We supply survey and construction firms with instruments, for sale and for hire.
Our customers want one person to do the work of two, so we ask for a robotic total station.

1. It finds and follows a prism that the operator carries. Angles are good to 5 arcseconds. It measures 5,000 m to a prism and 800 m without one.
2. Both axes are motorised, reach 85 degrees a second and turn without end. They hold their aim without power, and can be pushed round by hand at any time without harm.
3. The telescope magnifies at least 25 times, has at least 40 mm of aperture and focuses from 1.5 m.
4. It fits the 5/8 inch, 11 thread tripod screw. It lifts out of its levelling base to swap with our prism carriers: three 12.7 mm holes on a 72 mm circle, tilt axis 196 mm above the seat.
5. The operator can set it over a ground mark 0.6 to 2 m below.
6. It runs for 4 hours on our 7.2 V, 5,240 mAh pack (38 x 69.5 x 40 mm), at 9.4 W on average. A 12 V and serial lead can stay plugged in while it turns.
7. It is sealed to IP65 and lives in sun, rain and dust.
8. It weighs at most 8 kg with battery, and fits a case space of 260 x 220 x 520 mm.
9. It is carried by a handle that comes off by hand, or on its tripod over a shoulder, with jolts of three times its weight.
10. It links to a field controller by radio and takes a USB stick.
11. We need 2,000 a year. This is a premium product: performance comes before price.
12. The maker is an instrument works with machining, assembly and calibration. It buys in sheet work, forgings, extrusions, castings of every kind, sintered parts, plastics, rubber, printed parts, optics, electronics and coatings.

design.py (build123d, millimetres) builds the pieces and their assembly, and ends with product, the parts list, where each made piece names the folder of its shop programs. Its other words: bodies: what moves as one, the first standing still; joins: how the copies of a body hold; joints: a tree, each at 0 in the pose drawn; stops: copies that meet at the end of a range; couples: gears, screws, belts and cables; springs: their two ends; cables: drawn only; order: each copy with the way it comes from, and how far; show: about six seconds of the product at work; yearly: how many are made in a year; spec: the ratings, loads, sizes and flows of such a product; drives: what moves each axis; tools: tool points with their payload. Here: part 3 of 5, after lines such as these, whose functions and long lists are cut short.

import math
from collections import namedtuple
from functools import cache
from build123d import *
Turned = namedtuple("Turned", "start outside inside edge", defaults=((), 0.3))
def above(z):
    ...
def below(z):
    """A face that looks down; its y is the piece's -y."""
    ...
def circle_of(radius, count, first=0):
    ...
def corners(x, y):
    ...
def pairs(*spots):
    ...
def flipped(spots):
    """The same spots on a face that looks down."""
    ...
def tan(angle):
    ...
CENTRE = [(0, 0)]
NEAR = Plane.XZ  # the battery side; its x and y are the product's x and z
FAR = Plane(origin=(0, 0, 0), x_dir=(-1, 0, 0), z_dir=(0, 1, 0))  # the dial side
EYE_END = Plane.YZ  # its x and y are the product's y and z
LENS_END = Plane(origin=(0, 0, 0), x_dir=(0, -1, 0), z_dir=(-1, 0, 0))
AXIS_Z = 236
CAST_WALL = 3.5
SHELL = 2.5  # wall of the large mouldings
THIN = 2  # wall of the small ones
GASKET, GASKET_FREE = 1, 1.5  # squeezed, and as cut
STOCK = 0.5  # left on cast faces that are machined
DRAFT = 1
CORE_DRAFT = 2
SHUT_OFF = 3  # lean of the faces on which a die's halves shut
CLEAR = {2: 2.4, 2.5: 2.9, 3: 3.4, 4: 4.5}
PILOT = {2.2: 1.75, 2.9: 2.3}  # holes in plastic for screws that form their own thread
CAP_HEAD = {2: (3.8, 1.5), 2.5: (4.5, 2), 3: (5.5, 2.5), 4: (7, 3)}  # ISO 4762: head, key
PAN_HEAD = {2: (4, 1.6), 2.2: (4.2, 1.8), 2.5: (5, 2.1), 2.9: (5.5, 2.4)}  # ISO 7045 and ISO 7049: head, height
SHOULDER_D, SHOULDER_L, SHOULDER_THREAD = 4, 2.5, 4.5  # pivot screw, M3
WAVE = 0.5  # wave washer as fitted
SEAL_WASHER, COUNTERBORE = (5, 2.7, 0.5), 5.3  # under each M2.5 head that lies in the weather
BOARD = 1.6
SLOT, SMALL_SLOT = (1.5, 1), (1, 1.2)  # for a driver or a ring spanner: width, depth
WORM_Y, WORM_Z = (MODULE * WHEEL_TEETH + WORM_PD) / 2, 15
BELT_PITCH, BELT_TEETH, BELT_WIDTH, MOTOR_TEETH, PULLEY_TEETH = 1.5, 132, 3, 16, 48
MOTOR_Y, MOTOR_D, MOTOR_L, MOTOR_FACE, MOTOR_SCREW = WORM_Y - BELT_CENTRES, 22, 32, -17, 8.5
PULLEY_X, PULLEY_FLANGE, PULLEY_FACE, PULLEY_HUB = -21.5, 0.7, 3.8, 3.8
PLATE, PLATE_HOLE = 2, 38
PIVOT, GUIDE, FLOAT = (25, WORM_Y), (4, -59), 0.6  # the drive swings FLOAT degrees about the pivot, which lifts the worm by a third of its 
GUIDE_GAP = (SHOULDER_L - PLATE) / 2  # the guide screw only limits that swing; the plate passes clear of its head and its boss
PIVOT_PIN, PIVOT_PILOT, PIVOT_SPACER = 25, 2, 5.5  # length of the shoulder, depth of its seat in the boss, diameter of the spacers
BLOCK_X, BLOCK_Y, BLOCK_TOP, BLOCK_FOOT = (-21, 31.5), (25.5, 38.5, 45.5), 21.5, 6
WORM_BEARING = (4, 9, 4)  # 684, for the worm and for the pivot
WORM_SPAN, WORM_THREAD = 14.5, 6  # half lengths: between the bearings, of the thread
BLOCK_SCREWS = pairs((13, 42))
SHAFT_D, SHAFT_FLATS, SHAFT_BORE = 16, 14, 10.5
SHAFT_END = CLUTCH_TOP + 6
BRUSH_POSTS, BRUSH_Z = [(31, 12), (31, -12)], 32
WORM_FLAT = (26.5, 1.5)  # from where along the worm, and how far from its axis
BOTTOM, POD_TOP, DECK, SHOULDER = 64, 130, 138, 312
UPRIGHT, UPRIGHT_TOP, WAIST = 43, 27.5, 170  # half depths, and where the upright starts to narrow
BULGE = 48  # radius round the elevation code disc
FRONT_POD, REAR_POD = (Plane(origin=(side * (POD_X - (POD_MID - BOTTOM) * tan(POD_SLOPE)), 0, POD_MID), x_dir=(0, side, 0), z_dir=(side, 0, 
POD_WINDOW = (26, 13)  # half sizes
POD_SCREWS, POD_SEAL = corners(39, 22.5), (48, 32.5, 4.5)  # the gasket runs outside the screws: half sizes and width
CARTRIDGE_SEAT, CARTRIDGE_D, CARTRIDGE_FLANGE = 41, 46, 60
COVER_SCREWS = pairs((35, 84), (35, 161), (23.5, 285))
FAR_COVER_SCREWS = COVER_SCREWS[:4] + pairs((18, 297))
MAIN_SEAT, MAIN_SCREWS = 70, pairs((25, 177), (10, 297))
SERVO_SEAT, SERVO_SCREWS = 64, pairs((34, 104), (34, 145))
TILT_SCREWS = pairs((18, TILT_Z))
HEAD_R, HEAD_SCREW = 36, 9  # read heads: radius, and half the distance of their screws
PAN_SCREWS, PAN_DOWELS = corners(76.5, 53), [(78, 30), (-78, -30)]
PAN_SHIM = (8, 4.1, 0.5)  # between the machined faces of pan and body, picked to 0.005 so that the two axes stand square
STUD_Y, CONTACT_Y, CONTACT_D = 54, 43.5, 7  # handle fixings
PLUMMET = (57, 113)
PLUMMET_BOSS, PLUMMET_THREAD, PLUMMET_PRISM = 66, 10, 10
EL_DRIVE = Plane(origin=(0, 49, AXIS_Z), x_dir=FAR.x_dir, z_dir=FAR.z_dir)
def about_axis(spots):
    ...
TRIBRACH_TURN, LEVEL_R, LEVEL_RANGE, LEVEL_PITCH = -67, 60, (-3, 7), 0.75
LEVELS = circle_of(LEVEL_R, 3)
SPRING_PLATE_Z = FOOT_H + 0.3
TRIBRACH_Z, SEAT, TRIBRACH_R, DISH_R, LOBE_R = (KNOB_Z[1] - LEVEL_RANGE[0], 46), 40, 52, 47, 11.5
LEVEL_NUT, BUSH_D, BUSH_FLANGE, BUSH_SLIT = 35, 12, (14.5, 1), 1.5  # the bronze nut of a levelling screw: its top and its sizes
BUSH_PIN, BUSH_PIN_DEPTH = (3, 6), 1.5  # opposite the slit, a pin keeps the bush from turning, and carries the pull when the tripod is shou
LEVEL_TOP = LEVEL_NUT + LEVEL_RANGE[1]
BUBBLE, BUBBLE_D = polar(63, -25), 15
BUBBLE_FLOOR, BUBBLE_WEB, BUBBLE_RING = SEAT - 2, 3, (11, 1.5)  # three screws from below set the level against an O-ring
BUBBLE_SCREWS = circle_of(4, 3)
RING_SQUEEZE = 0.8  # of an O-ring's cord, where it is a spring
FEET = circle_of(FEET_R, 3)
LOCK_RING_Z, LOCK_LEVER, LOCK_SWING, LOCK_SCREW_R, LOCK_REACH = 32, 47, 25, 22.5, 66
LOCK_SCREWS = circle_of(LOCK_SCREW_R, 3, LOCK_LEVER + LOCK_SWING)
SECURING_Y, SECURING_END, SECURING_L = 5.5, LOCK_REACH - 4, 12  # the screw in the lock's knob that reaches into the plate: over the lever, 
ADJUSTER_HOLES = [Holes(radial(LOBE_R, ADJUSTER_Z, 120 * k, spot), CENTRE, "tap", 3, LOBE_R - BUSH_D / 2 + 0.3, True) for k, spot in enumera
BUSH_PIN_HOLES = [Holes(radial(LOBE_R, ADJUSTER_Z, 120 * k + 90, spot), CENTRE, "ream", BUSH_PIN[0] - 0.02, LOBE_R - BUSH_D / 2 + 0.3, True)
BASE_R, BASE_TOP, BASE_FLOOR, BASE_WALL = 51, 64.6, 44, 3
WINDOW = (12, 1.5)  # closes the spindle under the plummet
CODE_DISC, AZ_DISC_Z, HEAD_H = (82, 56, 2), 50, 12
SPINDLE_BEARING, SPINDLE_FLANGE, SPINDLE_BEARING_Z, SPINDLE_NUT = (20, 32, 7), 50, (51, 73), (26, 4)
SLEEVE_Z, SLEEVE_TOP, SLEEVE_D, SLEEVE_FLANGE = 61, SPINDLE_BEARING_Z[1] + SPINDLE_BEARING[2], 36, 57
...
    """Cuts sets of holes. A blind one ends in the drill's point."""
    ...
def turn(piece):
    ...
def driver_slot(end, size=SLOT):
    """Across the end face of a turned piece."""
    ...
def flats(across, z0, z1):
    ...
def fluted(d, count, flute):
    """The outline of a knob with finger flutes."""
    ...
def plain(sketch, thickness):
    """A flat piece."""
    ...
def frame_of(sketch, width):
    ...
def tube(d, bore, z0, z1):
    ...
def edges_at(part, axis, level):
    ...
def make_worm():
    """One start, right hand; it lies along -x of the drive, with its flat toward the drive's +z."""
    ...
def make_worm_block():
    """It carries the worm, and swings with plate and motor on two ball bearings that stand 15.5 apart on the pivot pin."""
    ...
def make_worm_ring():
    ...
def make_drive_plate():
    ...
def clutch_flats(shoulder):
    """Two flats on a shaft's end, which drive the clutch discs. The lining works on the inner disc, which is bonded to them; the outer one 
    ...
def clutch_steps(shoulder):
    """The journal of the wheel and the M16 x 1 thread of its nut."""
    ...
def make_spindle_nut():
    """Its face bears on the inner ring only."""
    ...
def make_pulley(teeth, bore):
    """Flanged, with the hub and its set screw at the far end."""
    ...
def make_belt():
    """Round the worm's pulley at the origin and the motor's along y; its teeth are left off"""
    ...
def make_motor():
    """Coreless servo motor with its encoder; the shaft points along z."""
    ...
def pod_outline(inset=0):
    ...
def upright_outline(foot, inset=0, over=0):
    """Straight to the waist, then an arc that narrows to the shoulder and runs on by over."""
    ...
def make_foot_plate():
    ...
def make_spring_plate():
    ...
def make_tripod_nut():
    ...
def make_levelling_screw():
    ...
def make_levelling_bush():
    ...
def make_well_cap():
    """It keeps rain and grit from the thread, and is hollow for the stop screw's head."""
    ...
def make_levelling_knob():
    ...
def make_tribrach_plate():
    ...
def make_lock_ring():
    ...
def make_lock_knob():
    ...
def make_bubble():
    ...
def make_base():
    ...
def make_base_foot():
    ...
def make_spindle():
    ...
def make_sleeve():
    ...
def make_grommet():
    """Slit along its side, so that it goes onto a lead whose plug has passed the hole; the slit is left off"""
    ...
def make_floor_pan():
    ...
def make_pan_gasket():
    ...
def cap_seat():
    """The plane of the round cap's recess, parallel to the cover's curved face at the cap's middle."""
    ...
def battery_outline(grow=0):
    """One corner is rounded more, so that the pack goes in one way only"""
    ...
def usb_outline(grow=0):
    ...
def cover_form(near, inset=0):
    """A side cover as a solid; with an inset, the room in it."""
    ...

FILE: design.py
def cover_gasket_outline(near):
    with BuildSketch() as shape:
        add([pod_outline(0.1), upright_outline(BOTTOM + 10, 0.1)])
        if near:
            add(disc(2 * BULGE - 0.2, about_axis(CENTRE)))
        add([pod_outline(3.1), upright_outline(BOTTOM + 10, 3.1)], mode=Mode.SUBTRACT)
        if near:
            add(disc(2 * (BULGE - 3.1), about_axis(CENTRE)), mode=Mode.SUBTRACT)
            add(disc(PLUMMET_THREAD + 4.4, [PLUMMET]), mode=Mode.SUBTRACT)
    return shape.sketch


def make_battery_cover_gasket():
    return plain(cover_gasket_outline(True), GASKET_FREE)


def make_dial_cover_gasket():
    return plain(cover_gasket_outline(False), GASKET_FREE)


def make_axis_cap():
    with BuildPart() as cap:
        with BuildSketch(Plane.XZ):
            with BuildLine():
                Polyline((0, 2.4), (0, 0), (CAP_D / 2, 0), (CAP_D / 2 - 0.1, 1.1))
                TangentArc((0, 2.4), (CAP_D / 2 - 0.1, 1.1), tangent=(1, 0))
            make_face()
        revolve(axis=Axis.Z)
    return cap.part


@cache
def door_form(inset=0):
    """The panel, which ends in the hinge's bead; with an inset, the room in it."""
    half, low, top = DOOR_HALF - inset, DOOR_Y[0] + min(inset, THIN), HINGE_Y - 1 - min(inset, THIN) / 2
    with BuildPart() as form:
        pad(outline((-half, low, 4 - inset), (half, low, 4 - inset), (half, top), (-half, top)), DOOR_Z[0], DOOR_Z[1] - inset, CORE_DRAFT)
        if not inset:
            fillet(edges_at(form, Axis.Z, DOOR_Z[1]).filter_by(lambda e: e.center().Y < top - 1), 1.5)
    return form.part


def hinge_bead():
    """The round bar along the door's upper edge, which stands proud of the panel."""
    r = HINGE_R - 0.01
    with BuildPart() as bead:
        pad(outline((-HINGE_R, -HINGE_R), (HINGE_R, -HINGE_R, r), (HINGE_R, HINGE_R, r), (-HINGE_R, HINGE_R, r)), -DOOR_HALF - 1, DOOR_HALF + 1, plane=HINGE_LINE)
        pad(panel(-DOOR_HALF, DOOR_HALF, DOOR_Y[0], DOOR_Y[1] + 2), DOOR_Z[0], HINGE_Z + HINGE_R + 1, CORE_DRAFT, mode=Mode.INTERSECT)
    return bead.part


@cache
def door_moulding():
    with BuildPart() as door:
        add([door_form(), hinge_bead()])
        add(door_form(DOOR_WALL), mode=Mode.SUBTRACT)
        pocket(panel(-HINGE_LUG, HINGE_LUG, HINGE_Y - HINGE_R - 1, HINGE_Y), DOOR_Z[0], DOOR_Z[1] - DOOR_WALL, CORE_DRAFT)
        pocket(panel(-HINGE_LUG, HINGE_LUG, HINGE_Y - 1.3, HINGE_Y + 1.3), DOOR_Z[0], HINGE_Z + 1.3, CORE_DRAFT)  # room for the pin
        for x in (HINGE_LUG, -HINGE_LUG):
            pocket(panel(x - 1.85, x + 1.85, HINGE_Y - 3.2, DOOR_Y[1] + 1), DOOR_Z[0], HINGE_Z + HINGE_R, DRAFT)
    return door.part


def make_battery_door():
    with BuildPart() as door:
        add(door_moulding())
        hole(*KNUCKLE_HOLES)
    return door.part


def door_pad_outline():
    half = DOOR_HALF - DOOR_WALL - 0.3
    with BuildSketch() as shape:
        add(panel(-half, half, DOOR_Y[0] + THIN + 0.2, HINGE_Y - 2.9, 2.5))
        add(panel(-half + DOOR_PAD_SIDE, half - DOOR_PAD_SIDE, BAY_Y - 31, BAY_Y + 31, 6), mode=Mode.SUBTRACT)
    return shape.sketch


def make_door_pad():
    return plain(door_pad_outline(), DOOR_PAD)


def latch_moulding():
    """A turn button over the door's lower edge."""
    bar = DOOR_Z[1] + 0.1
    with BuildPart() as latch:
        pad(outline((-LATCH_HALF, -1.5, 2), (-3, -3.4, 4), (3, -3.4, 4), (LATCH_HALF, -1.5, 2), (LATCH_HALF, 7.9, 2.5), (-LATCH_HALF, 7.9, 2.5)), bar, bar + 3.4, 4)
        fillet(edges_at(latch, Axis.Z, bar + 3.4), 1)
        posts(CENTRE, LATCH_HUB - 0.3, bar, LATCH_SEAT)
    return latch.part


def make_door_latch():
    with BuildPart() as latch:
        add(latch_moulding())
        hole(LATCH_THREAD)
    return latch.part


def make_vent_cap():
    """A hood over the breather hole, with a channel that opens downward."""
    with BuildPart() as cap:
        pad(panel(*VENT_BOX, 4), *VENT_Z, 3)
        fillet(edges_at(cap, Axis.Z, VENT_Z[1]), 2)
        add(cover_form(True), mode=Mode.SUBTRACT)
        pocket(slot(VENT, (VENT[0], VENT_BOX[2] - VENT_HOLE), VENT_HOLE), FACE, FACE + 1.2, 5)
    return cap.part


def make_usb_door():
    """A rubber bung that is pulled by a fin, and hangs on a strap whose barbed peg stays in the cover"""
    r, inside, top = ANCHOR_D / 2 + 0.04, FACE - SHELL, FACE + 2.5
    with BuildPart() as door:
        pad(usb_outline(2), FACE, top, 5)
        fillet(edges_at(door, Axis.Z, top), 1.2)
        pad(panel(-USB_HALF[0] + 1, -USB_HALF[0] + 3.5, USB_Y - 6, USB_Y + 6, 1), top, top + 7, 3)
        pad(slot((USB_HALF[0], USB_Y), USB_ANCHOR, 6), FACE, FACE + 1.2, 5)
        spin([(0, FACE), (r, FACE), (r, inside), (r + 0.4, inside - 0.3), (r - 0.5, inside - 2), (0, inside - 2)], [USB_ANCHOR])
        pad(usb_outline(0.2), FACE, USB_FLOOR + 1, CORE_DRAFT)
        pocket(usb_outline(-2), USB_FLOOR + 1, FACE, CORE_DRAFT)
    return door.part


def dial_moulding():
    with BuildPart() as dial:
        pad(fluted(DIAL_D, 24, 2.6), 0, DIAL_H - 1.5, DRAFT)
        spin([(0, DIAL_H - 1.5), (DIAL_D / 2 - 1.5, DIAL_H - 1.5), (DIAL_D / 2 - 3, DIAL_H), (0, DIAL_H)])
        pins(CENTRE, DIAL_D - 6.5, 0, DIAL_H - SHELL, DRAFT)
        posts(CENTRE, 10, DIAL_H - SHELL, 5)
        for corner, radius in ((-1, SHELL / 2), (0, SHELL / 4)):  # inside the skirt, and at the hub's root
            fillet(edges_at(dial, Axis.Z, DIAL_H - SHELL).sort_by(SortBy.LENGTH)[corner], radius)
        pins(CENTRE, 5, 5, 15, DRAFT)
    return dial.part


def make_jog_dial():
    with BuildPart() as dial:
        add(dial_moulding())
        hole(DIAL_BORE)
    return dial.part


def make_aerial_jack():
    with BuildPart() as jack:
        turn(Turned(-6, [(6, 0), (AERIAL_D - 1, 3)], [(0, -4), (4.05, 3)]))
    return jack.part


def make_aerial():
    """Sheathed whip on a swivel elbow; z is the swivel's axis."""
    reach, length = AERIAL_BOSS[0] - AERIAL_X, AERIAL_TOP - AERIAL_Y
    rod = Plane((0, 0, reach), z_dir=(1, 0, -tan(AERIAL_LEAN)))
    with BuildPart() as aerial:
        turn(Turned(-3.9, [(4, 3.05), (AERIAL_D - 1, reach)]))
        spin([(0, -7), (AERIAL_D / 2 + 0.3, -7, 2), (AERIAL_D / 2 - 1.3, length, 3), (0, length)], plane=rod)
    return aerial.part


def make_battery():
    with BuildPart() as pack:
        pad(battery_outline(), 0, BATTERY[2])
        fillet(edges_at(pack, Axis.Z, BATTERY[2]), 1.5)
    return pack.part


def display_outline(inset=0):
    return panel(-DISPLAY_HALF[0] + inset, DISPLAY_HALF[0] - inset, -DISPLAY_HALF[1] + inset, DISPLAY_HALF[1] - inset, DISPLAY_ROUND - inset)


def on_pod(spots):
    return [(x, y + DISPLAY_DROP) for x, y in spots]


def harness_window(grow=0):
    x, y = POD_WINDOW[0] + grow, POD_WINDOW[1] + 1 + grow
    return panel(-x, x, DISPLAY_DROP - y, DISPLAY_DROP + y, 4 + grow)


@cache
def tray_form(inset=0):
    with BuildPart() as form:
        pad(display_outline(inset), DISPLAY_SPLIT - GASKET, GASKET + inset, CORE_DRAFT)
        fillet(edges_at(form, Axis.Z, GASKET + inset), 2.5 - inset)
    return form.part


def tray_casting():
    with BuildPart() as tray:
        add(tray_form())
        add(tray_form(THIN), mode=Mode.SUBTRACT)
        posts(on_pod(POD_SCREWS), 6.5, GASKET, 0, 5)
        posts(DISPLAY_SCREWS, 4.6, GASKET + 1, DISPLAY_SPLIT + 4)
        posts(DISPLAY_PROPS, 3.5, GASKET + 1, DISPLAY_BOARD_Z, CORE_DRAFT)
        pins(on_pod(POD_SCREWS), CLEAR[2.5], GASKET + THIN, 0)
        pocket(harness_window(), GASKET, GASKET + THIN, -CORE_DRAFT)
    return tray.part


def make_display_tray():
    with BuildPart() as tray:
        add(tray_casting())
        hole(TRAY_HOLES)
    return tray.part


def key_outlines(grow):
    with BuildSketch() as shape:
        with Locations(*KEYS):
            RectangleRounded(KEY[0] + 2 * grow, KEY[1] + 2 * grow, 1.5 + grow)
        add(disc(CURSOR_D + 2 * grow, [CURSOR]))
    return shape.sketch


def screen_outline(half_x, half_y, radius=0):
    return panel(SCREEN[0] - half_x, SCREEN[0] + half_x, SCREEN[1] - half_y, SCREEN[1] + half_y, radius)


@cache
def bezel_form(inset=0):
    with BuildPart() as form:
        pad(display_outline(inset), DISPLAY_SPLIT, DISPLAY_FACE - inset, CORE_DRAFT)
        fillet(edges_at(form, Axis.Z, DISPLAY_FACE - inset), 2.5 - inset)
    return form.part

def make_display_bezel():
    inside = DISPLAY_FACE - THIN
    with BuildPart() as bezel:
        add(bezel_form())
        add(bezel_form(THIN), mode=Mode.SUBTRACT)
        posts(DISPLAY_SCREWS, 7.8, inside + 0.5, DISPLAY_SPLIT + 4)
        posts(DISPLAY_BOARD_SCREWS, 4.6, inside, DISPLAY_BOARD_Z + BOARD)
        pins(DISPLAY_BOARD_SCREWS, PILOT[2.2], DISPLAY_BOARD_Z + BOARD, inside)
        pins(DISPLAY_SCREWS, COUNTERBORE, DISPLAY_FACE, BEZEL_SEAT, DRAFT)
        pins(DISPLAY_SCREWS, CLEAR[2], DISPLAY_SPLIT + 4, inside)
        width, depth = SCREEN_BEVEL
        loft([Pos(0, 0, z) * screen_outline(SCREEN_HALF[0] + out, SCREEN_HALF[1] + out, 1.3 + out / 2) for z, out in ((DISPLAY_FACE, width), (DISPLAY_FACE - depth, 0))], mode=Mode.SUBTRACT)
        pocket(screen_outline(*SCREEN_HALF, 1.3), DISPLAY_FACE, inside)
        y, width, depth = SENSOR_DIP
        pocket(slot((KEY_X[0] - 2, y), (KEY_X[1] + 2, y), width), DISPLAY_FACE, DISPLAY_FACE - depth, 20)
        pocket(key_outlines(0.3), DISPLAY_FACE, inside)
    return bezel.part


def display_gasket_outline():
    return frame_of(display_outline(0.1), THIN + 0.2)


def make_display_gasket():
    """Foam tape with adhesive on both faces, so that it seals between the screws too."""
    return plain(display_gasket_outline(), GASKET_FREE)


def make_keypad():
    web, board = DISPLAY_FACE - THIN, DISPLAY_BOARD_Z + BOARD
    with BuildPart() as mat:
        pad(panel(*KEY_MAT, 3), web, MAT_FOOT, -DRAFT)
        pocket(shrunk(panel(*KEY_MAT, 3), 1.5), MAT_FOOT, web - 1, DRAFT)
        pad(key_outlines(0), web, KEY_TOP, 3)
        posts(KEYS + CURSOR_KEYS, 2.4, web - 1, board + SWITCH_H, 3)
    return mat.part


def make_screen():
    return plain(screen_outline(LCD[0] / 2, LCD[1] / 2), LCD[2])


def display_board_outline():
    x, y = DISPLAY_BOARD
    return panel(-x, x, -y, y, 1)


@cache
def rear_form(inset=0):
    with BuildPart() as form:
        pad(panel(-REAR_HALF[0] + inset, REAR_HALF[0] - inset, -REAR_HALF[1] + inset, REAR_HALF[1] - inset, 7 - inset), 0.2, REAR_DEPTH - inset, 3)
        fillet(edges_at(form, Axis.Z, REAR_DEPTH - inset), 4.5 - inset)
    return form.part


def pod_seal(inset=0):
    x, y = POD_SEAL[0] - inset, POD_SEAL[1] - inset
    return panel(-x, x, -y, y, 8 - inset)


def make_rear_cover():
    inside = REAR_DEPTH - SHELL
    with BuildPart() as cover:
        add(rear_form())
        add(rear_form(SHELL), mode=Mode.SUBTRACT)
        pad(pod_seal(1.7), inside, GASKET, DRAFT)  # presses the gasket
        pocket(pod_seal(3.3), GASKET, inside, DRAFT)
        posts(POD_SCREWS, REAR_COUNTERBORE + 2.3, inside, 0)
        pins(POD_SCREWS, REAR_COUNTERBORE, REAR_DEPTH, REAR_SEAT, DRAFT)
        pins(POD_SCREWS, CLEAR[2.5], 0, REAR_SEAT)
    return cover.part


def pod_gasket_outline():
    return frame_of(pod_seal(), POD_SEAL[2])


def make_pod_gasket():
    return plain(pod_gasket_outline(), GASKET_FREE)


@cache
def handle_outline(inset=0):
    foot, top = Vector(HANDLE_FOOT[1], 0), Vector(HANDLE_TOP[1], HANDLE_H)
    middle = (foot + top) / 2 + Vector(HANDLE_BOW, 0)
    with BuildSketch() as shape:
        with BuildLine():
            ThreePointArc(foot, middle, top)
            Line(top, (-top.X, top.Y))
            ThreePointArc((-top.X, top.Y), (-middle.X, middle.Y), (-foot.X, 0))
            Polyline((-foot.X, 0), (-foot.X, -30), (foot.X, -30), foot)
        make_face()
        fillet(shape.vertices().group_by(Axis.Y)[-1], HANDLE_CORNER)
        if inset:
            offset(amount=-inset, kind=Kind.INTERSECTION)
        add(panel(-2 * foot.X, 2 * foot.X, HANDLE_GAP, 2 * HANDLE_H), mode=Mode.INTERSECT)
    return shape.sketch


def handle_wedge(inset):
    """The handle seen from the side."""
    return outline((-HANDLE_FOOT[0] + inset, 0), (HANDLE_FOOT[0] - inset, 0), (2 * HANDLE_TOP[0] - HANDLE_FOOT[0] - inset, 2 * HANDLE_H), (HANDLE_FOOT[0] - 2 * HANDLE_TOP[0] + inset, 2 * HANDLE_H))


@cache
def handle_form(inset=0):
    with BuildPart() as form:
        pad(handle_outline(inset), -UPRIGHT, UPRIGHT, plane=EYE_END)
        pad(handle_wedge(inset), -FACE, FACE, plane=NEAR, mode=Mode.INTERSECT)
        fillet(form.edges().filter_by(lambda e: abs(e.center().X) > 10 and e.center().Z > 1), HANDLE_ROUND - inset)
    return form.part


def button_window(grow=0):
    return panel(-BUTTON[0] - grow, BUTTON[0] + grow, BUTTON[1] - grow, BUTTON[2] + grow, 2.5 + grow)


def make_handle_cap():
    with BuildPart() as cap:
        add(handle_form())
        add(handle_form(SHELL), mode=Mode.SUBTRACT)
        pocket(handle_outline(HANDLE_BAND), -UPRIGHT, UPRIGHT, plane=EYE_END)
        posts(CAP_SCREWS, 5.8, HANDLE_H - 1, GRIP_TOP + SHELL + 0.1)
        pins(CAP_SCREWS, PILOT[2.9], GRIP_TOP, GRIP_TOP + 11)
        for side in (NEAR, FAR):
            pocket(button_window(), FACE, LOCK_Y[0], DRAFT, side)
    return cap.part


def grip_outline(grow=0):
    half, top = GRIP_HALF + grow, GRIP_TOP + grow
    return outline((-half, -10), (half, -10), (half, top, 7 + grow), (-half, top, 7 + grow))


@cache
def half_form(end):
    """One half of the handle's core as a solid, from the middle plane outward."""
    with BuildPart() as form:
        pad(handle_outline(HANDLE_BAND + 0.2), 0, UPRIGHT, 0.6, end)
        pocket(grip_outline(), 0, UPRIGHT, -DRAFT, end)
        pad(handle_wedge(0.4), -FACE, FACE, plane=NEAR, mode=Mode.INTERSECT)
        outer = form.faces().sort_by(Axis((0, 0, 0), end.z_dir))[-1]
        fillet(outer.edges().filter_by(lambda e: abs(e.center().Y) < GRIP_HALF + 1 and e.center().Z < GRIP_TOP + 1), GRIP_ROUND)
    return form.part


@cache
def half_room(end):
    with BuildPart() as room:
        pad(panel(-FACE, FACE, HANDLE_GAP + SHELL, FACE), 0, UPRIGHT, 0.6, end)
        for side in (1, -1):  # the floor's ends lean as the die's shut-off beyond them does
            pad(panel(side * FLOOR_END[0], side * FACE, HANDLE_GAP + FLOOR_END[1], FACE), 0, UPRIGHT, SHUT_OFF, end)
        pocket(grip_outline(SHELL), 0, UPRIGHT, -DRAFT, end)
        pad(handle_wedge(0.4 + SHELL), -FACE, FACE, plane=NEAR, mode=Mode.INTERSECT)
    return room.part


def handle_half(end):
    rib, stop = LOCK_SPRING_Y[0] + 1, LOCK_Y[0] - LOCK_TRAVEL
    with BuildPart() as ribs:  # seat of the lock's spring, its stop and its guides
        for side in (1, -1):
            shape = [(rib - 2.6, 9), (stop, 9), (stop, 10.8), (rib, 10.8), (rib, LOCK_Z[1] + 0.2), (LOCK_Y[0] + 2.4, LOCK_Z[1] + 0.2), (LOCK_Y[0] + 2.4, LOCK_Z[1] + 2), (rib - 2.6, LOCK_Z[1] + 2)]
            pad(outline(*[(side * y, z) for y, z in shape]), 0, UPRIGHT, -0.55, end)
            pad(panel(side * (stop - 2), side * (LOCK_Y[0] + 4), SHELL, 2 * SHELL), HANDLE_FOOT[0], BUTTON[0] + 1.7, 0.55, end)
        posts(HANDLE_SCREWS, 7.4 if end is EYE_END else 5.4, UPRIGHT, 0, 0.75, end)
        pad(handle_wedge(1.5), -FACE, FACE, plane=NEAR, mode=Mode.INTERSECT)
    with BuildPart() as half:
        add(half_form(end))
        add(half_room(end), mode=Mode.SUBTRACT)
        add(ribs.part)
        for side in (NEAR, FAR):
            pins([(0, LOCK_SPRING_Z)], LOCK_SPRING_D + 0.4, rib + 1, LOCK_SPRING_Y[0], plane=side)
        for spots, d, face in JOINT_HOLES:
            pins(spots, d, face - 1, face + 4.7)
    return half.part


def make_handle_front():
    with BuildPart() as half:
        add(handle_half(EYE_END))
        pins(HANDLE_SCREWS, 4.9, UPRIGHT, 3, 0.6, EYE_END)
        pins(HANDLE_SCREWS, CLEAR[2.5], 0, 3, 0, EYE_END)
    return half.part


def detector_outline(inset=0):
    return panel(-DETECTOR_Y[1] + inset, -DETECTOR_Y[0] - inset, DETECTOR_Z[0] + inset, DETECTOR_Z[1] - inset, max(3 - inset, 0.6))


def handle_rear_casting():
    with BuildPart() as hood:
        pad(detector_outline(-0.3), HANDLE_TOP[0] - 3, DETECTOR_X, DRAFT, LENS_END)
        pocket(handle_wedge(1.5), -FACE, FACE, plane=NEAR)
    with BuildPart() as half:
        add([handle_half(LENS_END), hood.part])
        pocket(detector_outline(THIN), HANDLE_TOP[0] - 4, DETECTOR_X - THIN, DRAFT, LENS_END)
        pocket(detector_outline(5), DETECTOR_X, DETECTOR_X - THIN, -CORE_DRAFT, LENS_END)
    return half.part


def make_handle_rear():
    with BuildPart() as half:
        add(handle_rear_casting())
        hole(HANDLE_THREADS)
    return half.part


def make_detector_window():
    return plain(detector_outline(0.5), THIN)


def make_handle_lock():
    """Pressing it brings the wide end of the keyhole over the stud."""
    with BuildPart() as lock:
        half, top, seat = BUTTON[0] + 1.5, LOCK_Z[0] + TONGUE, LOCK_SPRING_D / 2 + 0.3
        pad(panel(-half, half, *LOCK_Y, 1.5), *LOCK_Z, DRAFT)
        pad(outline((LOCK_Y[0] - 1, 0), (LOCK_Y[1] + 1.2, 0), (LOCK_Y[1] + 0.2, 8), (LOCK_Y[1] - 3.3, LOCK_Z[1] + 1), (LOCK_Y[0] - 1, LOCK_Z[1] + 1)), -half, half, plane=EYE_END, mode=Mode.INTERSECT)
        pocket(panel(-half + THIN, half - THIN, LOCK_Y[0] + 3, LOCK_Y[1] - 4), LOCK_Z[0], LOCK_Z[1] - THIN, DRAFT)
        pad(panel(-8, 8, TONGUE_TIP, LOCK_Y[0] + 1, 1.5), LOCK_Z[0], top)
        pocket(slot((0, STUD_Y), (0, STUD_Y + LOCK_TRAVEL), 4.3), LOCK_Z[0], top)
        pins([(0, STUD_Y + LOCK_TRAVEL)], 7.6, LOCK_Z[0], top)
        pocket(panel(-seat, seat, LOCK_Y[0] - 1, LOCK_SPRING_Y[1]), LOCK_SPRING_Z - seat, LOCK_Z[1], -0.6)
    return lock.part


def make_handle_stud():
    with BuildPart() as stud:
        turn(STUD)
        driver_slot(above(STUD.outside[-1][-1]), SMALL_SLOT)
    return stud.part


def make_lock_spring():
    return tube(LOCK_SPRING_D, LOCK_SPRING_D - 2 * LOCK_SPRING_WIRE, 0, LOCK_SPRING_Y[1] - LOCK_SPRING_Y[0])


def drive_stub_steps():
    return Turned(STUB_SEAT - 4, [*STUB_ROOT, (19.6, EL_SHOULDER), *clutch_steps(EL_SHOULDER)], [(SHAFT_BORE, EL_DRIVE.origin.Y + SHAFT_END)])


def make_drive_stub():
    with BuildPart() as stub:
        turn(drive_stub_steps())
        clutch_flats(EL_SHOULDER)
        hole(*STUB_HOLES)
    return stub.part


def turned(piece, *holes):
    with BuildPart() as part:
        turn(piece)
        hole(*holes)
    return part.part


def make_encoder_stub():
    return turned(ENCODER_STUB, *STUB_HOLES)


def make_bearing_cartridge():
    return turned(CARTRIDGE, *CARTRIDGE_HOLES)


def make_lip_seal():
    r, big, width = SEAL[0] / 2 - SEAL_BITE, SEAL[1] / 2 + 0.1, SEAL[2]
    with BuildPart() as seal:
        spin([(r, 0), (r + 0.8, 0), (big - 1, width - 0.9), (big - 0.8, 0), (big, 0), (big, width), (r + 0.95, width)])
    return seal.part


def make_disc_hub():
    return turned(DISC_HUB)


def plummet_slot():
    """Its ends stop the pin: from and to along the tube."""
    spare = (PLUMMET_SLOT - 2) / 2
    return PLUMMET_PIN_Y + PLUMMET_RANGE[0] + spare, PLUMMET_PIN_Y + PLUMMET_RANGE[1] - spare


def make_plummet_tube():
    with BuildPart() as barrel:
        turn(PLUMMET_TUBE)
        flats(*PLUMMET_FLATS)
        pocket(slot(*[(0, z) for z in plummet_slot()], PLUMMET_SLOT), 0, PLUMMET_D, plane=NEAR)
        hole(*PLUMMET_RETICLE_HOLES)
    return barrel.part


def make_plummet_slide():
    return turned(PLUMMET_SLIDE, PLUMMET_SLIDE_HOLE)


def make_plummet_cell():
    return turned(PLUMMET_CELL, PLUMMET_RETICLE_SEAT)


def make_plummet_focus_ring():
    with BuildPart() as ring:
        turn(PLUMMET_FOCUS_RING)
        d, count, flute = PLUMMET_GRIP
        pocket(disc(flute, circle_of(d / 2 + flute / 4, count)), PLUMMET_FOCUS_RING.outside[0][1], PLUMMET_FOCUS_RING.outside[1][1])
        hole(PLUMMET_PIN_HOLE, *PLUMMET_KEY_HOLES)
    return ring.part


def make_plummet_eyepiece():
    return turned(PLUMMET_EYEPIECE, PLUMMET_STOP_HOLE)


def make_objective_cell():
    return turned(OBJECTIVE_CELL)


def make_lens_spacer():
    return turned(LENS_SPACER)


def make_lens_ring():
    with BuildPart() as ring:
        turn(LENS_RING)
        driver_slot(above(LENS_RING.outside[0][1]))
    return ring.part


def make_focus_slider():
    return turned(FOCUS_SLIDER, *SLIDER_HOLES)


def make_focus_ring():
    return turned(FOCUS_RING)


def make_eyepiece():
    return turned(EYEPIECE)


def make_reticle_cell():
    return turned(RETICLE_CELL, EYE_STOP_HOLE)


def make_eyecup():
    d, bore, start = EYECUP
    with BuildPart() as cup:
        spin([(bore / 2, start), (d / 2, start), (d / 2, EYE_X - 2), (d / 2 - 1.5, EYE_X), (bore / 2, EYE_X)])
    return cup.part


def nose(inset=0):
    """Keeps what lies inside the sphere of the telescope's front."""
    with Locations(Location((NOSE_X + NOSE_R, 0, 0), (0, 0, 0))):
        Sphere(NOSE_R - inset, mode=Mode.INTERSECT)


@cache
def frame_half():
    """The optical frame above its parting."""
    with BuildPart() as half:
        pad(panel(NOSE_X - 5, TAIL_X, -TUBE_HALF, TUBE_HALF), 0, FRAME_TOP, DRAFT)
        fillet(half.edges().filter_by(lambda e: e.center().X > TAIL_X - 2 and 1 < e.center().Z < FRAME_TOP - 1), TUBE_ROUND)
        nose()
        with BuildSketch() as room:
            add(panel(NOSE_X, REAR_WALL, -TUBE_HALF + CAST_WALL + 0.9, TUBE_HALF - CAST_WALL - 0.9, 1.5))
            add(disc(2 * (math.sqrt(NOSE_R**2 - FRAME_TOP**2) - THIN), [(NOSE_X + NOSE_R, 0)]), mode=Mode.INTERSECT)
            add(slot((NOSE_X, 0), (FRONT_WALL - 4, 0), 6), mode=Mode.SUBTRACT)  # for the objective's set screw
            for side in (1, -1):
                add(panel(-18, WEB[1], side * PAD_Y, side * TUBE_HALF), mode=Mode.SUBTRACT)
                for x, y in pairs((LID_SCREWS[0][0], LID_SCREWS[0][1]), (SHIELD_SCREWS[0][0], SHIELD_SCREWS[0][1])):
                    add(slot((x, side * y), (x, side * TUBE_HALF), 6), mode=Mode.SUBTRACT)
            for x0, x1 in ((WEB[0] - 0.4, WEB[1] + 0.4), BULKHEAD):
                add(panel(x0, x1, -TUBE_HALF, TUBE_HALF), mode=Mode.SUBTRACT)
        pocket(room.sketch, 0, FRAME_TOP, -0.75)
        pad(panel(BULKHEAD[0] + 1, REAR_WALL + 2, -4.5, 4.5), 0, RIB_TOP, DRAFT)  # for the plunger, and a bed for the slider
    return half.part


@cache
def frame_cores():
    """What the die's two slides leave open: the light's way from objective to eyepiece."""
    with BuildPart() as cores:
        posts(CENTRE, CELL_D - 2.2, -NOSE_X + 1, -FRONT_WALL - 2, CORE_DRAFT, LENS_END)
        posts(CENTRE, SLIDER_D - 2, TAIL_X + 1, BULKHEAD[0] - 1, DRAFT, EYE_END)
        posts(CENTRE, 17, REAR_WALL, WEB[0] - 1, CORE_DRAFT, EYE_END)
    return cores.solids().sort_by(Axis.X)


@cache
def frame_casting():
    with BuildPart() as frame:
        add([frame_half(), frame_half().mirror(Plane.XY)])
        add(frame_cores(), mode=Mode.SUBTRACT)
    return frame.part


@cache
def make_optical_frame():
    with BuildPart() as frame:
        add(frame_casting())
        hole(*FRAME_HOLES)
    return frame.part


@cache
def lid_form(inset=0):
    half, tail = TUBE_HALF - FRAME_TOP * tan(DRAFT) - inset, TAIL_X - FRAME_TOP * tan(DRAFT) - inset
    with BuildPart() as form:
        pad(panel(NOSE_X - 5, TAIL_X, -half, half), LID_PLANE, TUBE_TOP + 2, 1.5)
        with BuildSketch(Plane.XZ):
            with BuildLine():
                Polyline((TAIL_TOP - inset, TUBE_TOP - 1.5 - inset), (tail, LID_PLANE), (NOSE_X - 5, LID_PLANE), (NOSE_X - 5, TUBE_TOP - 5 - inset))
                ThreePointArc((NOSE_X - 5, TUBE_TOP - 5 - inset), (0, TUBE_TOP - inset), (TAIL_TOP - inset, TUBE_TOP - 1.5 - inset))
            make_face()
        extrude(amount=TUBE_HALF, both=True, mode=Mode.INTERSECT)
        nose(inset)
        fillet(form.edges().filter_by(lambda e: e.center().Z > LID_PLANE + 1), TUBE_ROUND - 0.6 - inset)
    return form.part


def label_recess():
    """Its upper edge runs out along the mould's pull."""
    half, low, top, depth = LABEL
    foot = TAIL_X - FRAME_TOP * tan(DRAFT)
    back = lambda z: foot + (TAIL_TOP - foot) * (z - LID_PLANE) / (TUBE_TOP - 1.5 - LID_PLANE)
    with BuildPart() as recess:
        pad(outline((back(low) - depth, low), (TAIL_X, low), (TAIL_X, top + 5), (back(top) - depth - 0.1, top + 5), (back(top) - depth, top)), -half, half, plane=NEAR)
    return recess.part


@cache
def make_lower_lid():
    with BuildPart() as lid:
        add(lid_form())
        add([lid_form(THIN), label_recess()], mode=Mode.SUBTRACT)
        with BuildPart():
            posts(LID_SCREWS, 6.9, TUBE_TOP, FRAME_TOP, 0.75)
            pad(panel(-TAIL_X, TAIL_X, -TUBE_HALF, TUBE_HALF), FRAME_TOP, TUBE_TOP - 2.4, mode=Mode.INTERSECT)
        for x0, x1 in ((-22, -16), (16, 22)):  # open sights
            pad(panel(x0, x1, -4, 4, 1), TUBE_TOP - 1, TUBE_TOP + 2, 5)
            pocket(panel(x0 - 1, x1 + 1, -1, 1), TUBE_TOP + 2, TUBE_TOP + 0.6, 10)
        pins(LID_SCREWS, COUNTERBORE, TUBE_TOP + 1, LID_SEAT, 0.6)
        pins(LID_SCREWS, CLEAR[2.5], FRAME_TOP, LID_SEAT, 0.6)
    return lid.part


def make_upper_lid():
    with BuildPart() as lid:
        add(make_lower_lid())
        hole(GUIDE_LIGHT_HOLE)
    return lid.part


def light_window_outline():
    return disc(GUIDE_LIGHT_D - 0.3)


def make_light_window():
    return plain(light_window_outline(), THIN)


def lid_gasket_outline():
    rim = Sketch() + Pos(0, 0, -FRAME_TOP) * Face(frame_half().faces().sort_by(Axis.Z)[-1].outer_wire())
    return frame_of(shrunk(rim, 0.1), 3)


def make_lid_gasket():
    return plain(lid_gasket_outline(), GASKET_FREE)


def lead_notches():
    return [panel(-14, 14, side * 16, side * 30, 2) for side in (1, -1)]


def shield_outline():
    with BuildSketch() as shape:
        add([panel(-34, 34, -26, 26, 2), panel(GUIDE_LIGHT_X[0] - 1, 0, -11, 11, 3), panel(LASER_X - 3, LASER_X + 3, 0, COUPLER_Y[1] + 1, 1)])
        add([disc(CLEAR[2.5], SHIELD_SCREWS), disc(LASER_RING[0] + 0.6, [(LASER_X, 0)]), *lead_notches()], mode=Mode.SUBTRACT)
    return shape.sketch


def make_shield():
    with BuildPart() as shield:
        pad(shield_outline(), 0, SHIELD)
        hole(LASER_HOLES)
    return shield.part


def optic_board_outline():
    with BuildSketch() as shape:
        add(panel(-34, 34, -26, 26, 2))
        add(lead_notches(), mode=Mode.SUBTRACT)
    return shape.sketch


def make_focus_grip():
    with BuildPart() as grip:
        pad(fluted(GRIP_D, 48, 2), RING_SEAT + 2, RING_END - 0.3)
        pocket(disc(RING_D - 1.2), RING_SEAT + 2, RING_END)
    return grip.part


def eye_plate_casting():
    """x and y are the telescope's y and z."""
    with BuildPart() as plate:
        posts(CENTRE, RING_D - 1, RING_END, EYE_PLATE, DRAFT)
        add([tube(RING_D - 1, SPIGOT_D, RING_END - STOCK, RING_END), tube(SPIGOT_D + 2 * STOCK, 45.5, PLATE_SPIGOT - STOCK, RING_END)])
        posts([(EYE_Y, 0)], EYE_BOSS_D, EYE_PLATE, EYE_BOSS, CORE_DRAFT)
        for side in (1, -1):
            with BuildPart() as tab:
                pad(panel(-7, 7, side * 22.6, side * 26, 1.2), EYE_PLATE, TAB_X, CORE_DRAFT)
                fillet(edges_at(tab, Axis.Z, TAB_X), 0.8)
        pins([(EYE_Y, 0)], RETICLE_CELL_D + 2 * RETICLE_SHIFT, EYE_BOSS, RING_END, DRAFT)
    return plate.part


def make_eye_plate():
    """The focus ring's running face, the spigot and the slider's stop are machined with the pillars' seats."""
    with BuildPart() as plate:
        add(eye_plate_casting())
        add([tube(GRIP_D, SPIGOT_D, PLATE_SPIGOT, RING_END), tube(GRIP_D, SLIDER_D, PLATE_SPIGOT - STOCK, PLATE_SPIGOT)], mode=Mode.SUBTRACT)
        hole(*EYE_PLATE_HOLES, *RETICLE_HOLES)
    return plate.part


def lens(d, z0, z1, radii, rim):
    """Edge from z0 to z1, and two faces inside a flat rim; a radius is positive if its centre lies toward +z."""
    r = d / 2 - rim
    vertices = [(0, z - radius + math.copysign(math.sqrt(radius**2 - r**2), radius) if radius else z) for z, radius in zip((z0, z1), radii)]
    with BuildPart() as glass:
        with BuildSketch(Plane.XZ):
            with BuildLine():
                for vertex, z, radius in zip(vertices, (z0, z1), radii):
                    if radius:
                        TangentArc(vertex, (r, z), tangent=(1, 0))
                    else:
                        Line(vertex, (r, z))
                Polyline((r, z0), (d / 2, z0), (d / 2, z1), (r, z1))
                Line(*vertices)
            make_face()
        revolve(axis=Axis.Z)
    return glass.part


def make_splitter():
    """Three bonded prisms and a filter; the tracking path leaves upward, the ranging path down and forward."""
    (width, height, length), back = SPLITTER, SPLITTER_X
    top, front = height / 2, back - length
    with BuildPart() as prism:
        pad(outline((back, top), (front, top), (front, -13), (front - 1.5, -16), (back - 18, -25.5), (back - SPLITTER_POCKET, -top), (back, -top)), -width / 2, width / 2, plane=NEAR)
    return prism.part


def pocket_corners(run_on=0):
    """Where the cutter's centre turns in the splitter's pocket, which is 0.06 larger than the prism."""
    return corners(*[(size + 0.06 - POCKET_CUTTER) / 2 + run_on for size in SPLITTER[:2]])


def make_splitter_cell():
    x, y = (half + POCKET_CUTTER / 2 for half in pocket_corners()[0])
    with BuildPart() as cell:
        turn(SPLITTER_CELL)
        pocket(panel(-x, x, -y, y, POCKET_CUTTER / 2), SPLITTER_CELL.start, SPLITTER_X)
        for corner, relief in zip(pocket_corners(), pocket_corners(POCKET_RELIEF)):
            pocket(slot(corner, relief, POCKET_CUTTER), SPLITTER_CELL.start, SPLITTER_X)
    return cell.part


def main_board_outline():
    return outline((-31, -65, 2), (31, -65, 2), (31, 20, 3), (16, 42, 3), (16, 66, 2), (-16, 66, 2), (-16, 42, 3), (-31, 20, 3))


def servo_board_outline():
    return panel(-SERVO_HALF[0], SERVO_HALF[0], -SERVO_HALF[1], SERVO_HALF[1], 2)


def board_holes(screws, middle):
    return [(x, y - middle) for x, y in screws]


def bare_board(shape, holes, d=2.7):
    with BuildPart() as board:
        pad(shape, 0, BOARD)
        pocket(disc(d, holes), 0, BOARD)
    return board.part


def make_main_board():
    return bare_board(main_board_outline(), board_holes(MAIN_SCREWS, MAIN_MIDDLE))


def make_servo_board():
    return bare_board(servo_board_outline(), board_holes(SERVO_SCREWS, SERVO_MIDDLE))


def make_display_board():
    return bare_board(display_board_outline(), DISPLAY_BOARD_SCREWS, 2.4)


def make_ranging_board():
    return bare_board(optic_board_outline(), SHIELD_SCREWS)


def make_tracking_board():
    return bare_board(optic_board_outline(), SHIELD_SCREWS)


def hexagon(across):
    with BuildSketch() as shape:
        RegularPolygon(across / 2, 6, major_radius=False)
    return shape.sketch


@cache
def make_cap_screw(d, length):
    head, key = CAP_HEAD[d]
    with BuildPart() as screw:
        turn(Turned(-length, [(d, 0), (head, d)], edge=d / 10))
        pocket(hexagon(key), d, 0.45 * d)
    return screw.part

@cache
def make_pan_screw(d, length):
    head, high = PAN_HEAD[d]
    point = [(0, -length), (0.1 * d, -length), (d / 2, 0.8 * d - length)] if d in PILOT else [(0, -length), (0.38 * d, -length), (d / 2, 0.12 * d - length)]
    with BuildPart() as screw:
        spin([*point, (d / 2, 0), (head / 2, 0), (head / 2, high / 2), (0.3 * head, high), (0, high)])
        for turn_by in (0, 90):
            pocket(Rot(0, 0, turn_by) * panel(-head / 4, head / 4, -d / 10, d / 10), high, high / 2)
    return screw.part


def make_button_screw():
    with BuildPart() as screw:
        spin([(0, -6), (1.9, -6), (2.5, -5.4), (2.5, 0), (4.75, 0), (4.75, 0.4), (4.3, 1.1), (1.9, 2.75), (0, 2.75)])
        pocket(hexagon(3), 2.75, 1)
    return screw.part


def make_countersunk_screw(length):
    with BuildPart() as screw:
        spin([(0, -length), (1.6, -length), (2, 0.4 - length), (2, -2.48), (4.48, 0), (0, 0)])
        pocket(hexagon(2.5), 0, -1.7)
    return screw.part


def make_set_screw(d, length):
    with BuildPart() as screw:
        turn(Turned(-length, [(d, 0)], edge=0.12 * d))
        pocket(hexagon(d / 2), 0, -0.4 * length)
    return screw.part


def make_shoulder_screw(length=SHOULDER_L, play=0.04):
    with BuildPart() as screw:
        turn(Turned(-length - SHOULDER_THREAD, [(3, -length), (SHOULDER_D - play, 0), (7, 2)], edge=0.15))
        pocket(hexagon(2), 2, 0.5)
    return screw.part


def make_ball_plunger():
    """M4 x 9, with its ball's tip at the origin."""
    with BuildPart() as plunger:
        turn(Turned(0.5, [(4, 9.5)], edge=0.4))
        with Locations((0, 0, 1.25)):
            Sphere(1.25)
        pocket(hexagon(2), 9.5, 7.5)
    return plunger.part


def make_dowel(d, length):
    return turned(Turned(0, [(d, length)], edge=d / 10))


def make_standoff():
    length = BRUSH_Z - PLATE
    with BuildPart() as standoff:
        pad(hexagon(5), 0, length)
        pad(disc(2.5), 0, -6)
        pocket(disc(2.5), length, length - 6)
    return standoff.part


def make_bearing_ring(size, outer):
    bore, d, width = size
    race = bore + 0.32 * (d - bore)
    return tube(d, race + 0.1, 0, width) if outer else tube(race, bore, 0, width)


def make_washer(d, bore, thickness):
    return tube(d, bore, 0, thickness)


def make_o_ring(bore, cord):
    with BuildPart() as ring:
        Torus((bore + cord) / 2, cord / 2)
    return ring.part


def make_hinge_pin():
    """Its last 4 mm are knurled."""
    d, length = HINGE_PIN
    return turned(Turned(0, [(d - 0.04, length - 4), (d + 0.1, length)], edge=0.2))


def make_module(half, ears, height, d):
    """A sealed unit with two fixing ears along x."""
    with BuildPart() as module:
        pad(panel(-ears - 3, ears + 3, -4, 4, 1.5), 0, THIN)
        pad(panel(-half[0], half[0], -half[1], half[1], 1), 0, height)
        pocket(disc(d, pairs((ears, 0))), 0, THIN)
    return module.part


def make_tilt_sensor():
    """Its cell stands on a mount of its own, which two screws set plumb."""
    high = 16
    with BuildPart() as sensor:
        add(make_module((14, 9), TILT_SCREWS[0][0], high, CLEAR[2.5]))
        pad(disc(4, pairs((8, 4))), high, high + 1.5)
        pocket(panel(-12, 12, 3.7, 4.3), high + 0.7, high + 1.5)
    return sensor.part


def make_block(half_x, half_y, height):
    return plain(panel(-half_x, half_x, -half_y, half_y), height)


def make_flanged_block(half_x, half_y, depth):
    """Stands in a window of a wall, with its flange behind z = 0."""
    with BuildPart() as block:
        pad(panel(-half_x + 0.05, half_x - 0.05, -half_y + 0.05, half_y - 0.05, 1), 0, THIN)
        pad(panel(-half_x - 1.5, half_x + 1.5, -half_y - 1.5, half_y + 1.5, 1), -depth, 0)
    return block.part


def make_contact_block():
    with BuildPart() as block:
        add(make_flanged_block(8, 4, 4))
        pocket(disc(2, [(x, 0) for x in CONTACT_PINS]), -4, THIN)
    return block.part


def make_usb_sockets():
    with BuildPart() as sockets:
        add(make_flanged_block(USB_HALF[0] - 2.5, USB_HALF[1] - 2.5, 9))
        pocket(panel(-14, -1.5, -2.6, 2.6), THIN, -7)  # USB type A
        pocket(panel(5, 12, -1.6, 1.6), THIN, -4)  # USB mini-B
    return sockets.part


def make_base_socket():
    with BuildPart() as socket:
        turn(Turned(-4.5, [(8, 0), (10, 2), (8.5, 7)], [(0, 1), (6, 7)]))
    return socket.part


def make_dial_encoder():
    with BuildPart() as encoder:
        pad(panel(-6, 6, -6.6, 6.6, 0.8), -6.5, 0)
        pad(disc(7), 0, 7)
        pocket(disc(5.06), -3, 7)
    return encoder.part


def make_dial_shaft():
    """Knurled with 18 teeth, which are left off"""
    return turned(Turned(-2.9, [(5, 7.1), (6, 18.5)]))


def make_panel_nut(d, across):
    with BuildPart() as nut:
        pad(hexagon(across), 0, 2)
        pocket(disc(d), 0, 2)
    return nut.part


def make_trigger_key():
    return turned(Turned(-14, [(12, 0), (16, 2), (11, 4.5)], edge=0.6))


def make_laser():
    with BuildPart() as laser:
        turn(Turned(-12.5, [(LASER_RING[0], 0), (17.6, LASER_FLANGE), (9, 8)]))
        pocket(disc(CLEAR[2], LASER_SCREWS), 0, LASER_FLANGE)
    return laser.part


def make_shutter():
    return turned(Turned(0, [(10, 11)], [(0, 2), (2.06, 11)], 0.2))


def make_shutter_wheel():
    """It dims the ranging beam."""
    d, low, top = SHUTTER_WHEEL
    return turned(Turned(2.1, [(2, low), (d, top)], edge=0.2))


def make_reference_prism():
    """It hangs from the shutter wheel, with its middle at the origin. What is measured through it cancels the drift of laser and receiver."""
    half = REFERENCE_PRISM / 2
    with BuildPart() as prism:
        pad(outline((-half, -half), (half, half), (-half, half)), -half, half, plane=EYE_END)
    return prism.part


def make_beam_mirror():
    """A rod on the objective's back, whose two facets, each centred on its laser, send both beams forward."""
    with BuildPart() as rod:
        pad(outline((LENS_X[3], -3), (LASER_X + 1.5, -3), (LASER_X - 1.5, 0), (LASER_X + 1.5, 3), (LENS_X[3], 3)), -3, 3, plane=NEAR)
    return rod.part


def make_plummet_prism():
    """Two reflections lead the view from the eyepiece down the spindle."""
    half = PLUMMET_PRISM / 2
    with BuildPart() as prism:
        pad(outline((-half, -half), (PLUMMET[0] + half, -half), (PLUMMET[0] - half, half), (-half, half)), -half, half)
        pocket(outline((-half, -half), (half, half), (-half, half)), -half, half, plane=NEAR)
    return prism.part


def on(place, spots, z=0):
    """Places at spots of a plane or frame, z above it."""
    return [Location(place) * Pos(x, y, z) for x, y in spots]


def in_hole(place, holes, sunk=0):
    """Where a set screw's outer end lies in a radial hole."""
    return Location(place) * holes.plane.offset(-sunk).location


def along_worm(x, y):
    """In the drive: z toward the pulleys, x away from the plate."""
    return Location(Plane((x, y, WORM_Z), (0, 0, 1), (-1, 0, 0)))


TRIBRACH = Location((0, 0, 0), (0, 0, TRIBRACH_TURN))
DRIVES = [AZ_DRIVE.location, EL_DRIVE.location]
TELESCOPE = Location((0, 0, AXIS_Z))
SIGHT = TELESCOPE * EYE_END.location
LIDS = [TELESCOPE, TELESCOPE * Rot(180, 0, 0)]
TRUNNIONS = [TELESCOPE * NEAR.location, TELESCOPE * FAR.location]
DISPLAY = FRONT_POD.location * Pos(0, -DISPLAY_DROP, 0)
HANDLE = Location((0, 0, SHOULDER))
LOCKS = [HANDLE * Rot(0, 0, 180), HANDLE]
OVER = Rot(180, 0, 0)
SQUEEZED = Pos(0, 0, (GASKET - GASKET_FREE) / 2)
SHUTTER = TELESCOPE * Pos(SHUTTER_X, 0, -FRAME_TOP)
CONTACTS = NEAR.location * Pos(0, CONTACTS_Y, BAY_FLOOR - THIN)
MAIN = NEAR.location * Pos(0, MAIN_MIDDLE, MAIN_SEAT)
SERVO = FAR.location * Pos(0, SERVO_MIDDLE, SERVO_SEAT)
OPTIC_BOARDS = [lid * Pos(0, 0, OPTIC_BOARD_Z) for lid in LIDS]
AERIAL = NEAR.location * AERIAL_END.location
HEADS = [*[below(DOME_Z).location * Pos(x, 0, 0) * Rot(0, 0, 90) for x in (HEAD_R, -HEAD_R)], *on(TRUNNIONS[0], [(0, HEAD_R), (0, -HEAD_R)], CARTRIDGE_SEAT)]
MODULES = [side.location * Pos(0, RADIO_Y, MODULE_SEAT) * OVER for side in (NEAR, FAR)]
GUIDE_PIVOTS = [drive * Pos(*GUIDE, PLATE + GUIDE_GAP) for drive in DRIVES]
LOCK_PIVOTS = on(TRIBRACH * below(LOCK_RING_Z + PLATE - SHOULDER_L).location, flipped(LOCK_SCREWS))
LOCK_KNOB = TRIBRACH * Location((0, 0, LOCK_RING_Z + PLATE / 2), (0, 0, LOCK_LEVER)) * EYE_END.location
SECURING = LOCK_KNOB * Pos(0, SECURING_Y, SECURING_END)
LEVEL_VIAL = TRIBRACH * Pos(*BUBBLE, BUBBLE_FLOOR)
PIVOT_BEARINGS = [drive * Pos(*PIVOT, z) for drive in DRIVES for z in (PLATE, BLOCK_TOP - WORM_BEARING[2])]
EYE = SIGHT * Pos(EYE_Y, 0, 0)
PLUMB = NEAR.location * Pos(*PLUMMET)
LASERS = [lid * Pos(LASER_X, 0, LASER_Z) for lid in LIDS]
CAPS = [side.location * cap_seat().location for side in (NEAR, FAR)]
LATCH_PIVOT = NEAR.location * Pos(0, LATCH_Y, LATCH_SEAT - SHOULDER_L) * OVER
SEALED = [*[place for lid in LIDS for place in on(lid, LID_SCREWS, LID_SEAT)],
          *on(NEAR, COVER_SCREWS, COVER_SCREW_SEAT), *on(FAR, FAR_COVER_SCREWS, COVER_SCREW_SEAT), *on(REAR_POD, POD_SCREWS, REAR_SEAT)]
WORM_BEARINGS = [drive * along_worm(x, WORM_Y) for drive in DRIVES for x in (WORM_SPAN + WORM_BEARING[2], -WORM_SPAN)]
PULLEY_SCREW = 2 * PULLEY_FLANGE + PULLEY_FACE + PULLEY_HUB / 2
RECEIVER = TELESCOPE * Plane((SPLITTER_X - 23.75, 0, -20.75), (0, 1, 0), (-9.5, 0, -11.5)).location

if __name__ == "__main__":
    m2x5, m25x25 = make_cap_screw(2, 5), make_cap_screw(2.5, 25)
    pan6, tapping = make_pan_screw(2.5, 6), make_pan_screw(2.2, 6.5)
    assembly = Compound(children=[
        TRIBRACH * make_foot_plate(),  # Foot plate-1
        TRIBRACH * Pos(0, 0, SPRING_PLATE_Z) * make_spring_plate(),  # Spring plate-1
        TRIBRACH * make_tripod_nut(),  # Tripod nut-1
        *[place * make_levelling_screw() for place in on(TRIBRACH, LEVELS)],  # Levelling screw
        *[place * make_levelling_knob() for place in on(TRIBRACH, LEVELS)],  # Levelling knob
        *[place * make_button_screw() for place in on(TRIBRACH, LEVELS, LEVEL_TOP)],  # Stop screw
        *[place * Rot(0, 0, 120 * k) * make_levelling_bush() for k, place in enumerate(on(TRIBRACH, LEVELS))],  # Levelling bush
        *[in_hole(TRIBRACH, holes, LOBE_R - BUSH_D / 2 + BUSH_PIN_DEPTH - 0.1) * make_dowel(*BUSH_PIN) for holes in BUSH_PIN_HOLES],  # Bush pin
        *[in_hole(TRIBRACH, holes, LOBE_R - BUSH_D / 2 - 5) * make_set_screw(3, 5) for holes in ADJUSTER_HOLES],  # Play adjuster
        *[place * make_well_cap() for place in on(TRIBRACH, LEVELS)],  # Well cap
        TRIBRACH * make_tribrach_plate(),  # Tribrach plate-1
        LEVEL_VIAL * Pos(0, 0, BUBBLE_RING[1] * RING_SQUEEZE) * make_bubble(),  # Circular level-1
        LEVEL_VIAL * Pos(0, 0, BUBBLE_RING[1] * RING_SQUEEZE / 2) * make_o_ring(*BUBBLE_RING),  # Level ring-1
        *[place * OVER * make_cap_screw(2, 8) for place in on(LEVEL_VIAL, BUBBLE_SCREWS, -BUBBLE_WEB)],  # Level screw
        TRIBRACH * Pos(0, 0, LOCK_RING_Z) * make_lock_ring(),  # Lock ring-1
        LOCK_KNOB * make_lock_knob(),  # Lock knob-1
        SECURING * make_set_screw(3, SECURING_L),  # Securing screw-1
        *[place * make_shoulder_screw() for place in (*GUIDE_PIVOTS, *LOCK_PIVOTS, LATCH_PIVOT)],  # Pivot screw
        *[place * Pos(0, 0, -WAVE) * tube(9, 4.3, 0, WAVE) for place in LOCK_PIVOTS],  # Wave washer
        TRIBRACH * make_base(),  # Base-1
        *[place * make_base_foot() for place in on(TRIBRACH, FEET)],  # Base foot
        TRIBRACH * SOCKET_END.location * make_base_socket(),  # Base socket-1
        TRIBRACH * Pos(FUSE_X, 0, BASE_FLOOR - 0.5) * make_block(*FUSE),  # Input fuse-1
        TRIBRACH * make_spindle(),  # Spindle-1
        Location((0, 0, SEAT + 1)) * plain(disc(WINDOW[0]), WINDOW[1]),  # Plummet window-1
        *[place * make_countersunk_screw(8) for place in on(TRIBRACH * below(SEAT + 0.07).location, SPINDLE_SCREWS)],  # Spindle screw
        *[Location((0, 0, z)) * make_bearing_ring(SPINDLE_BEARING, False) for z in SPINDLE_BEARING_Z],  # Spindle bearing inner
        *[Location((0, 0, z)) * make_bearing_ring(SPINDLE_BEARING, True) for z in SPINDLE_BEARING_Z],  # Spindle bearing outer
        Location((0, 0, SLEEVE_TOP)) * make_spindle_nut(),  # Spindle nut-1
        *[place * tube(*CODE_DISC[:2], 0, CODE_DISC[2]) for place in (Pos(0, 0, AZ_DISC_Z), TRUNNIONS[0] * Pos(0, 0, EL_DISC_Y))],  # Code disc
        *[place * make_module((6, 5), HEAD_SCREW, HEAD_H, CLEAR[2]) for place in HEADS],  # Read head
        *[place * m2x5 for head in HEADS for place in on(head, pairs((HEAD_SCREW, 0)), THIN)],  # Head screw
        Location() * make_sleeve(),  # Sleeve-1
        *[place * make_cap_screw(3, 10) for place in on(below(SLEEVE_Z), SLEEVE_SCREWS)],  # Sleeve screw
        Location() * make_floor_pan(),  # Floor pan-1
        Location((0, 0, BOTTOM - GASKET)) * SQUEEZED * make_pan_gasket(),  # Pan gasket-1
        *[place * make_grommet() for place in on(above(DOME_Z + PAN_WALL), pairs((HEAD_HOLE, 0)))],  # Grommet
        *[place * make_dowel(3, 8) for place in on(above(PAN_Z + 0.5), PAN_DOWELS)],  # Pan dowel
        *[place * make_washer(*PAN_SHIM) for place in on(above(BOTTOM), PAN_SCREWS)],  # Pan shim
        *[place * make_countersunk_screw(12) for place in on(below(PAN_Z + 0.07), PAN_SCREWS)],  # Pan screw
        *[drive * make_drive_plate() for drive in DRIVES],  # Drive plate
        *[drive * make_worm_block() for drive in DRIVES],  # Worm block
        *[place * make_bearing_ring(WORM_BEARING, False) for place in PIVOT_BEARINGS],  # Pivot bearing inner
        *[place * make_bearing_ring(WORM_BEARING, True) for place in PIVOT_BEARINGS],  # Pivot bearing outer
        *[drive * Pos(*PIVOT, z) * make_washer(PIVOT_SPACER, SHOULDER_D + 0.1, PLATE) for drive in DRIVES for z in (0, BLOCK_TOP)],  # Pivot washer
        *[drive * Pos(*PIVOT) * tube(PIVOT_SPACER, SHOULDER_D + 0.1, PLATE + WORM_BEARING[2], BLOCK_TOP - WORM_BEARING[2]) for drive in DRIVES],  # Pivot spacer
        *[drive * Pos(*PIVOT, BLOCK_TOP + PLATE) * make_shoulder_screw(PIVOT_PIN, 0.01) for drive in DRIVES],  # Pivot pin
        *[place * make_cap_screw(2, 6) for drive in DRIVES for place in on(drive, BLOCK_SCREWS, BLOCK_FOOT)],  # Block screw
        *[drive * along_worm(0, WORM_Y) * make_worm() for drive in DRIVES],  # Worm
        *[place * make_bearing_ring(WORM_BEARING, False) for place in WORM_BEARINGS],  # Worm bearing inner
        *[place * make_bearing_ring(WORM_BEARING, True) for place in WORM_BEARINGS],  # Worm bearing outer
        *[drive * along_worm(-WORM_SPAN - WORM_BEARING[2], WORM_Y) * make_worm_ring() for drive in DRIVES],  # Worm ring
        *[drive * along_worm(PULLEY_X, WORM_Y) * make_pulley(PULLEY_TEETH, WORM_BEARING[0]) for drive in DRIVES],  # Worm pulley
        *[drive * along_worm(PULLEY_X, MOTOR_Y) * make_pulley(MOTOR_TEETH, 2) for drive in DRIVES],  # Motor pulley
        *[drive * Pos(PULLEY_X - PULLEY_SCREW, y, WORM_Z + flat + 3) * make_set_screw(2, 3) for drive in DRIVES for y, flat in ((WORM_Y, WORM_FLAT[1]), (MOTOR_Y, 0.8))],  # Pulley screw
        *[drive * along_worm(PULLEY_X - PULLEY_FLANGE - (PULLEY_FACE - BELT_WIDTH) / 2, WORM_Y) * Rot(0, 0, 180) * make_belt() for drive in DRIVES],  # Belt
        *[drive * along_worm(MOTOR_FACE, MOTOR_Y) * make_motor() for drive in DRIVES],  # Motor
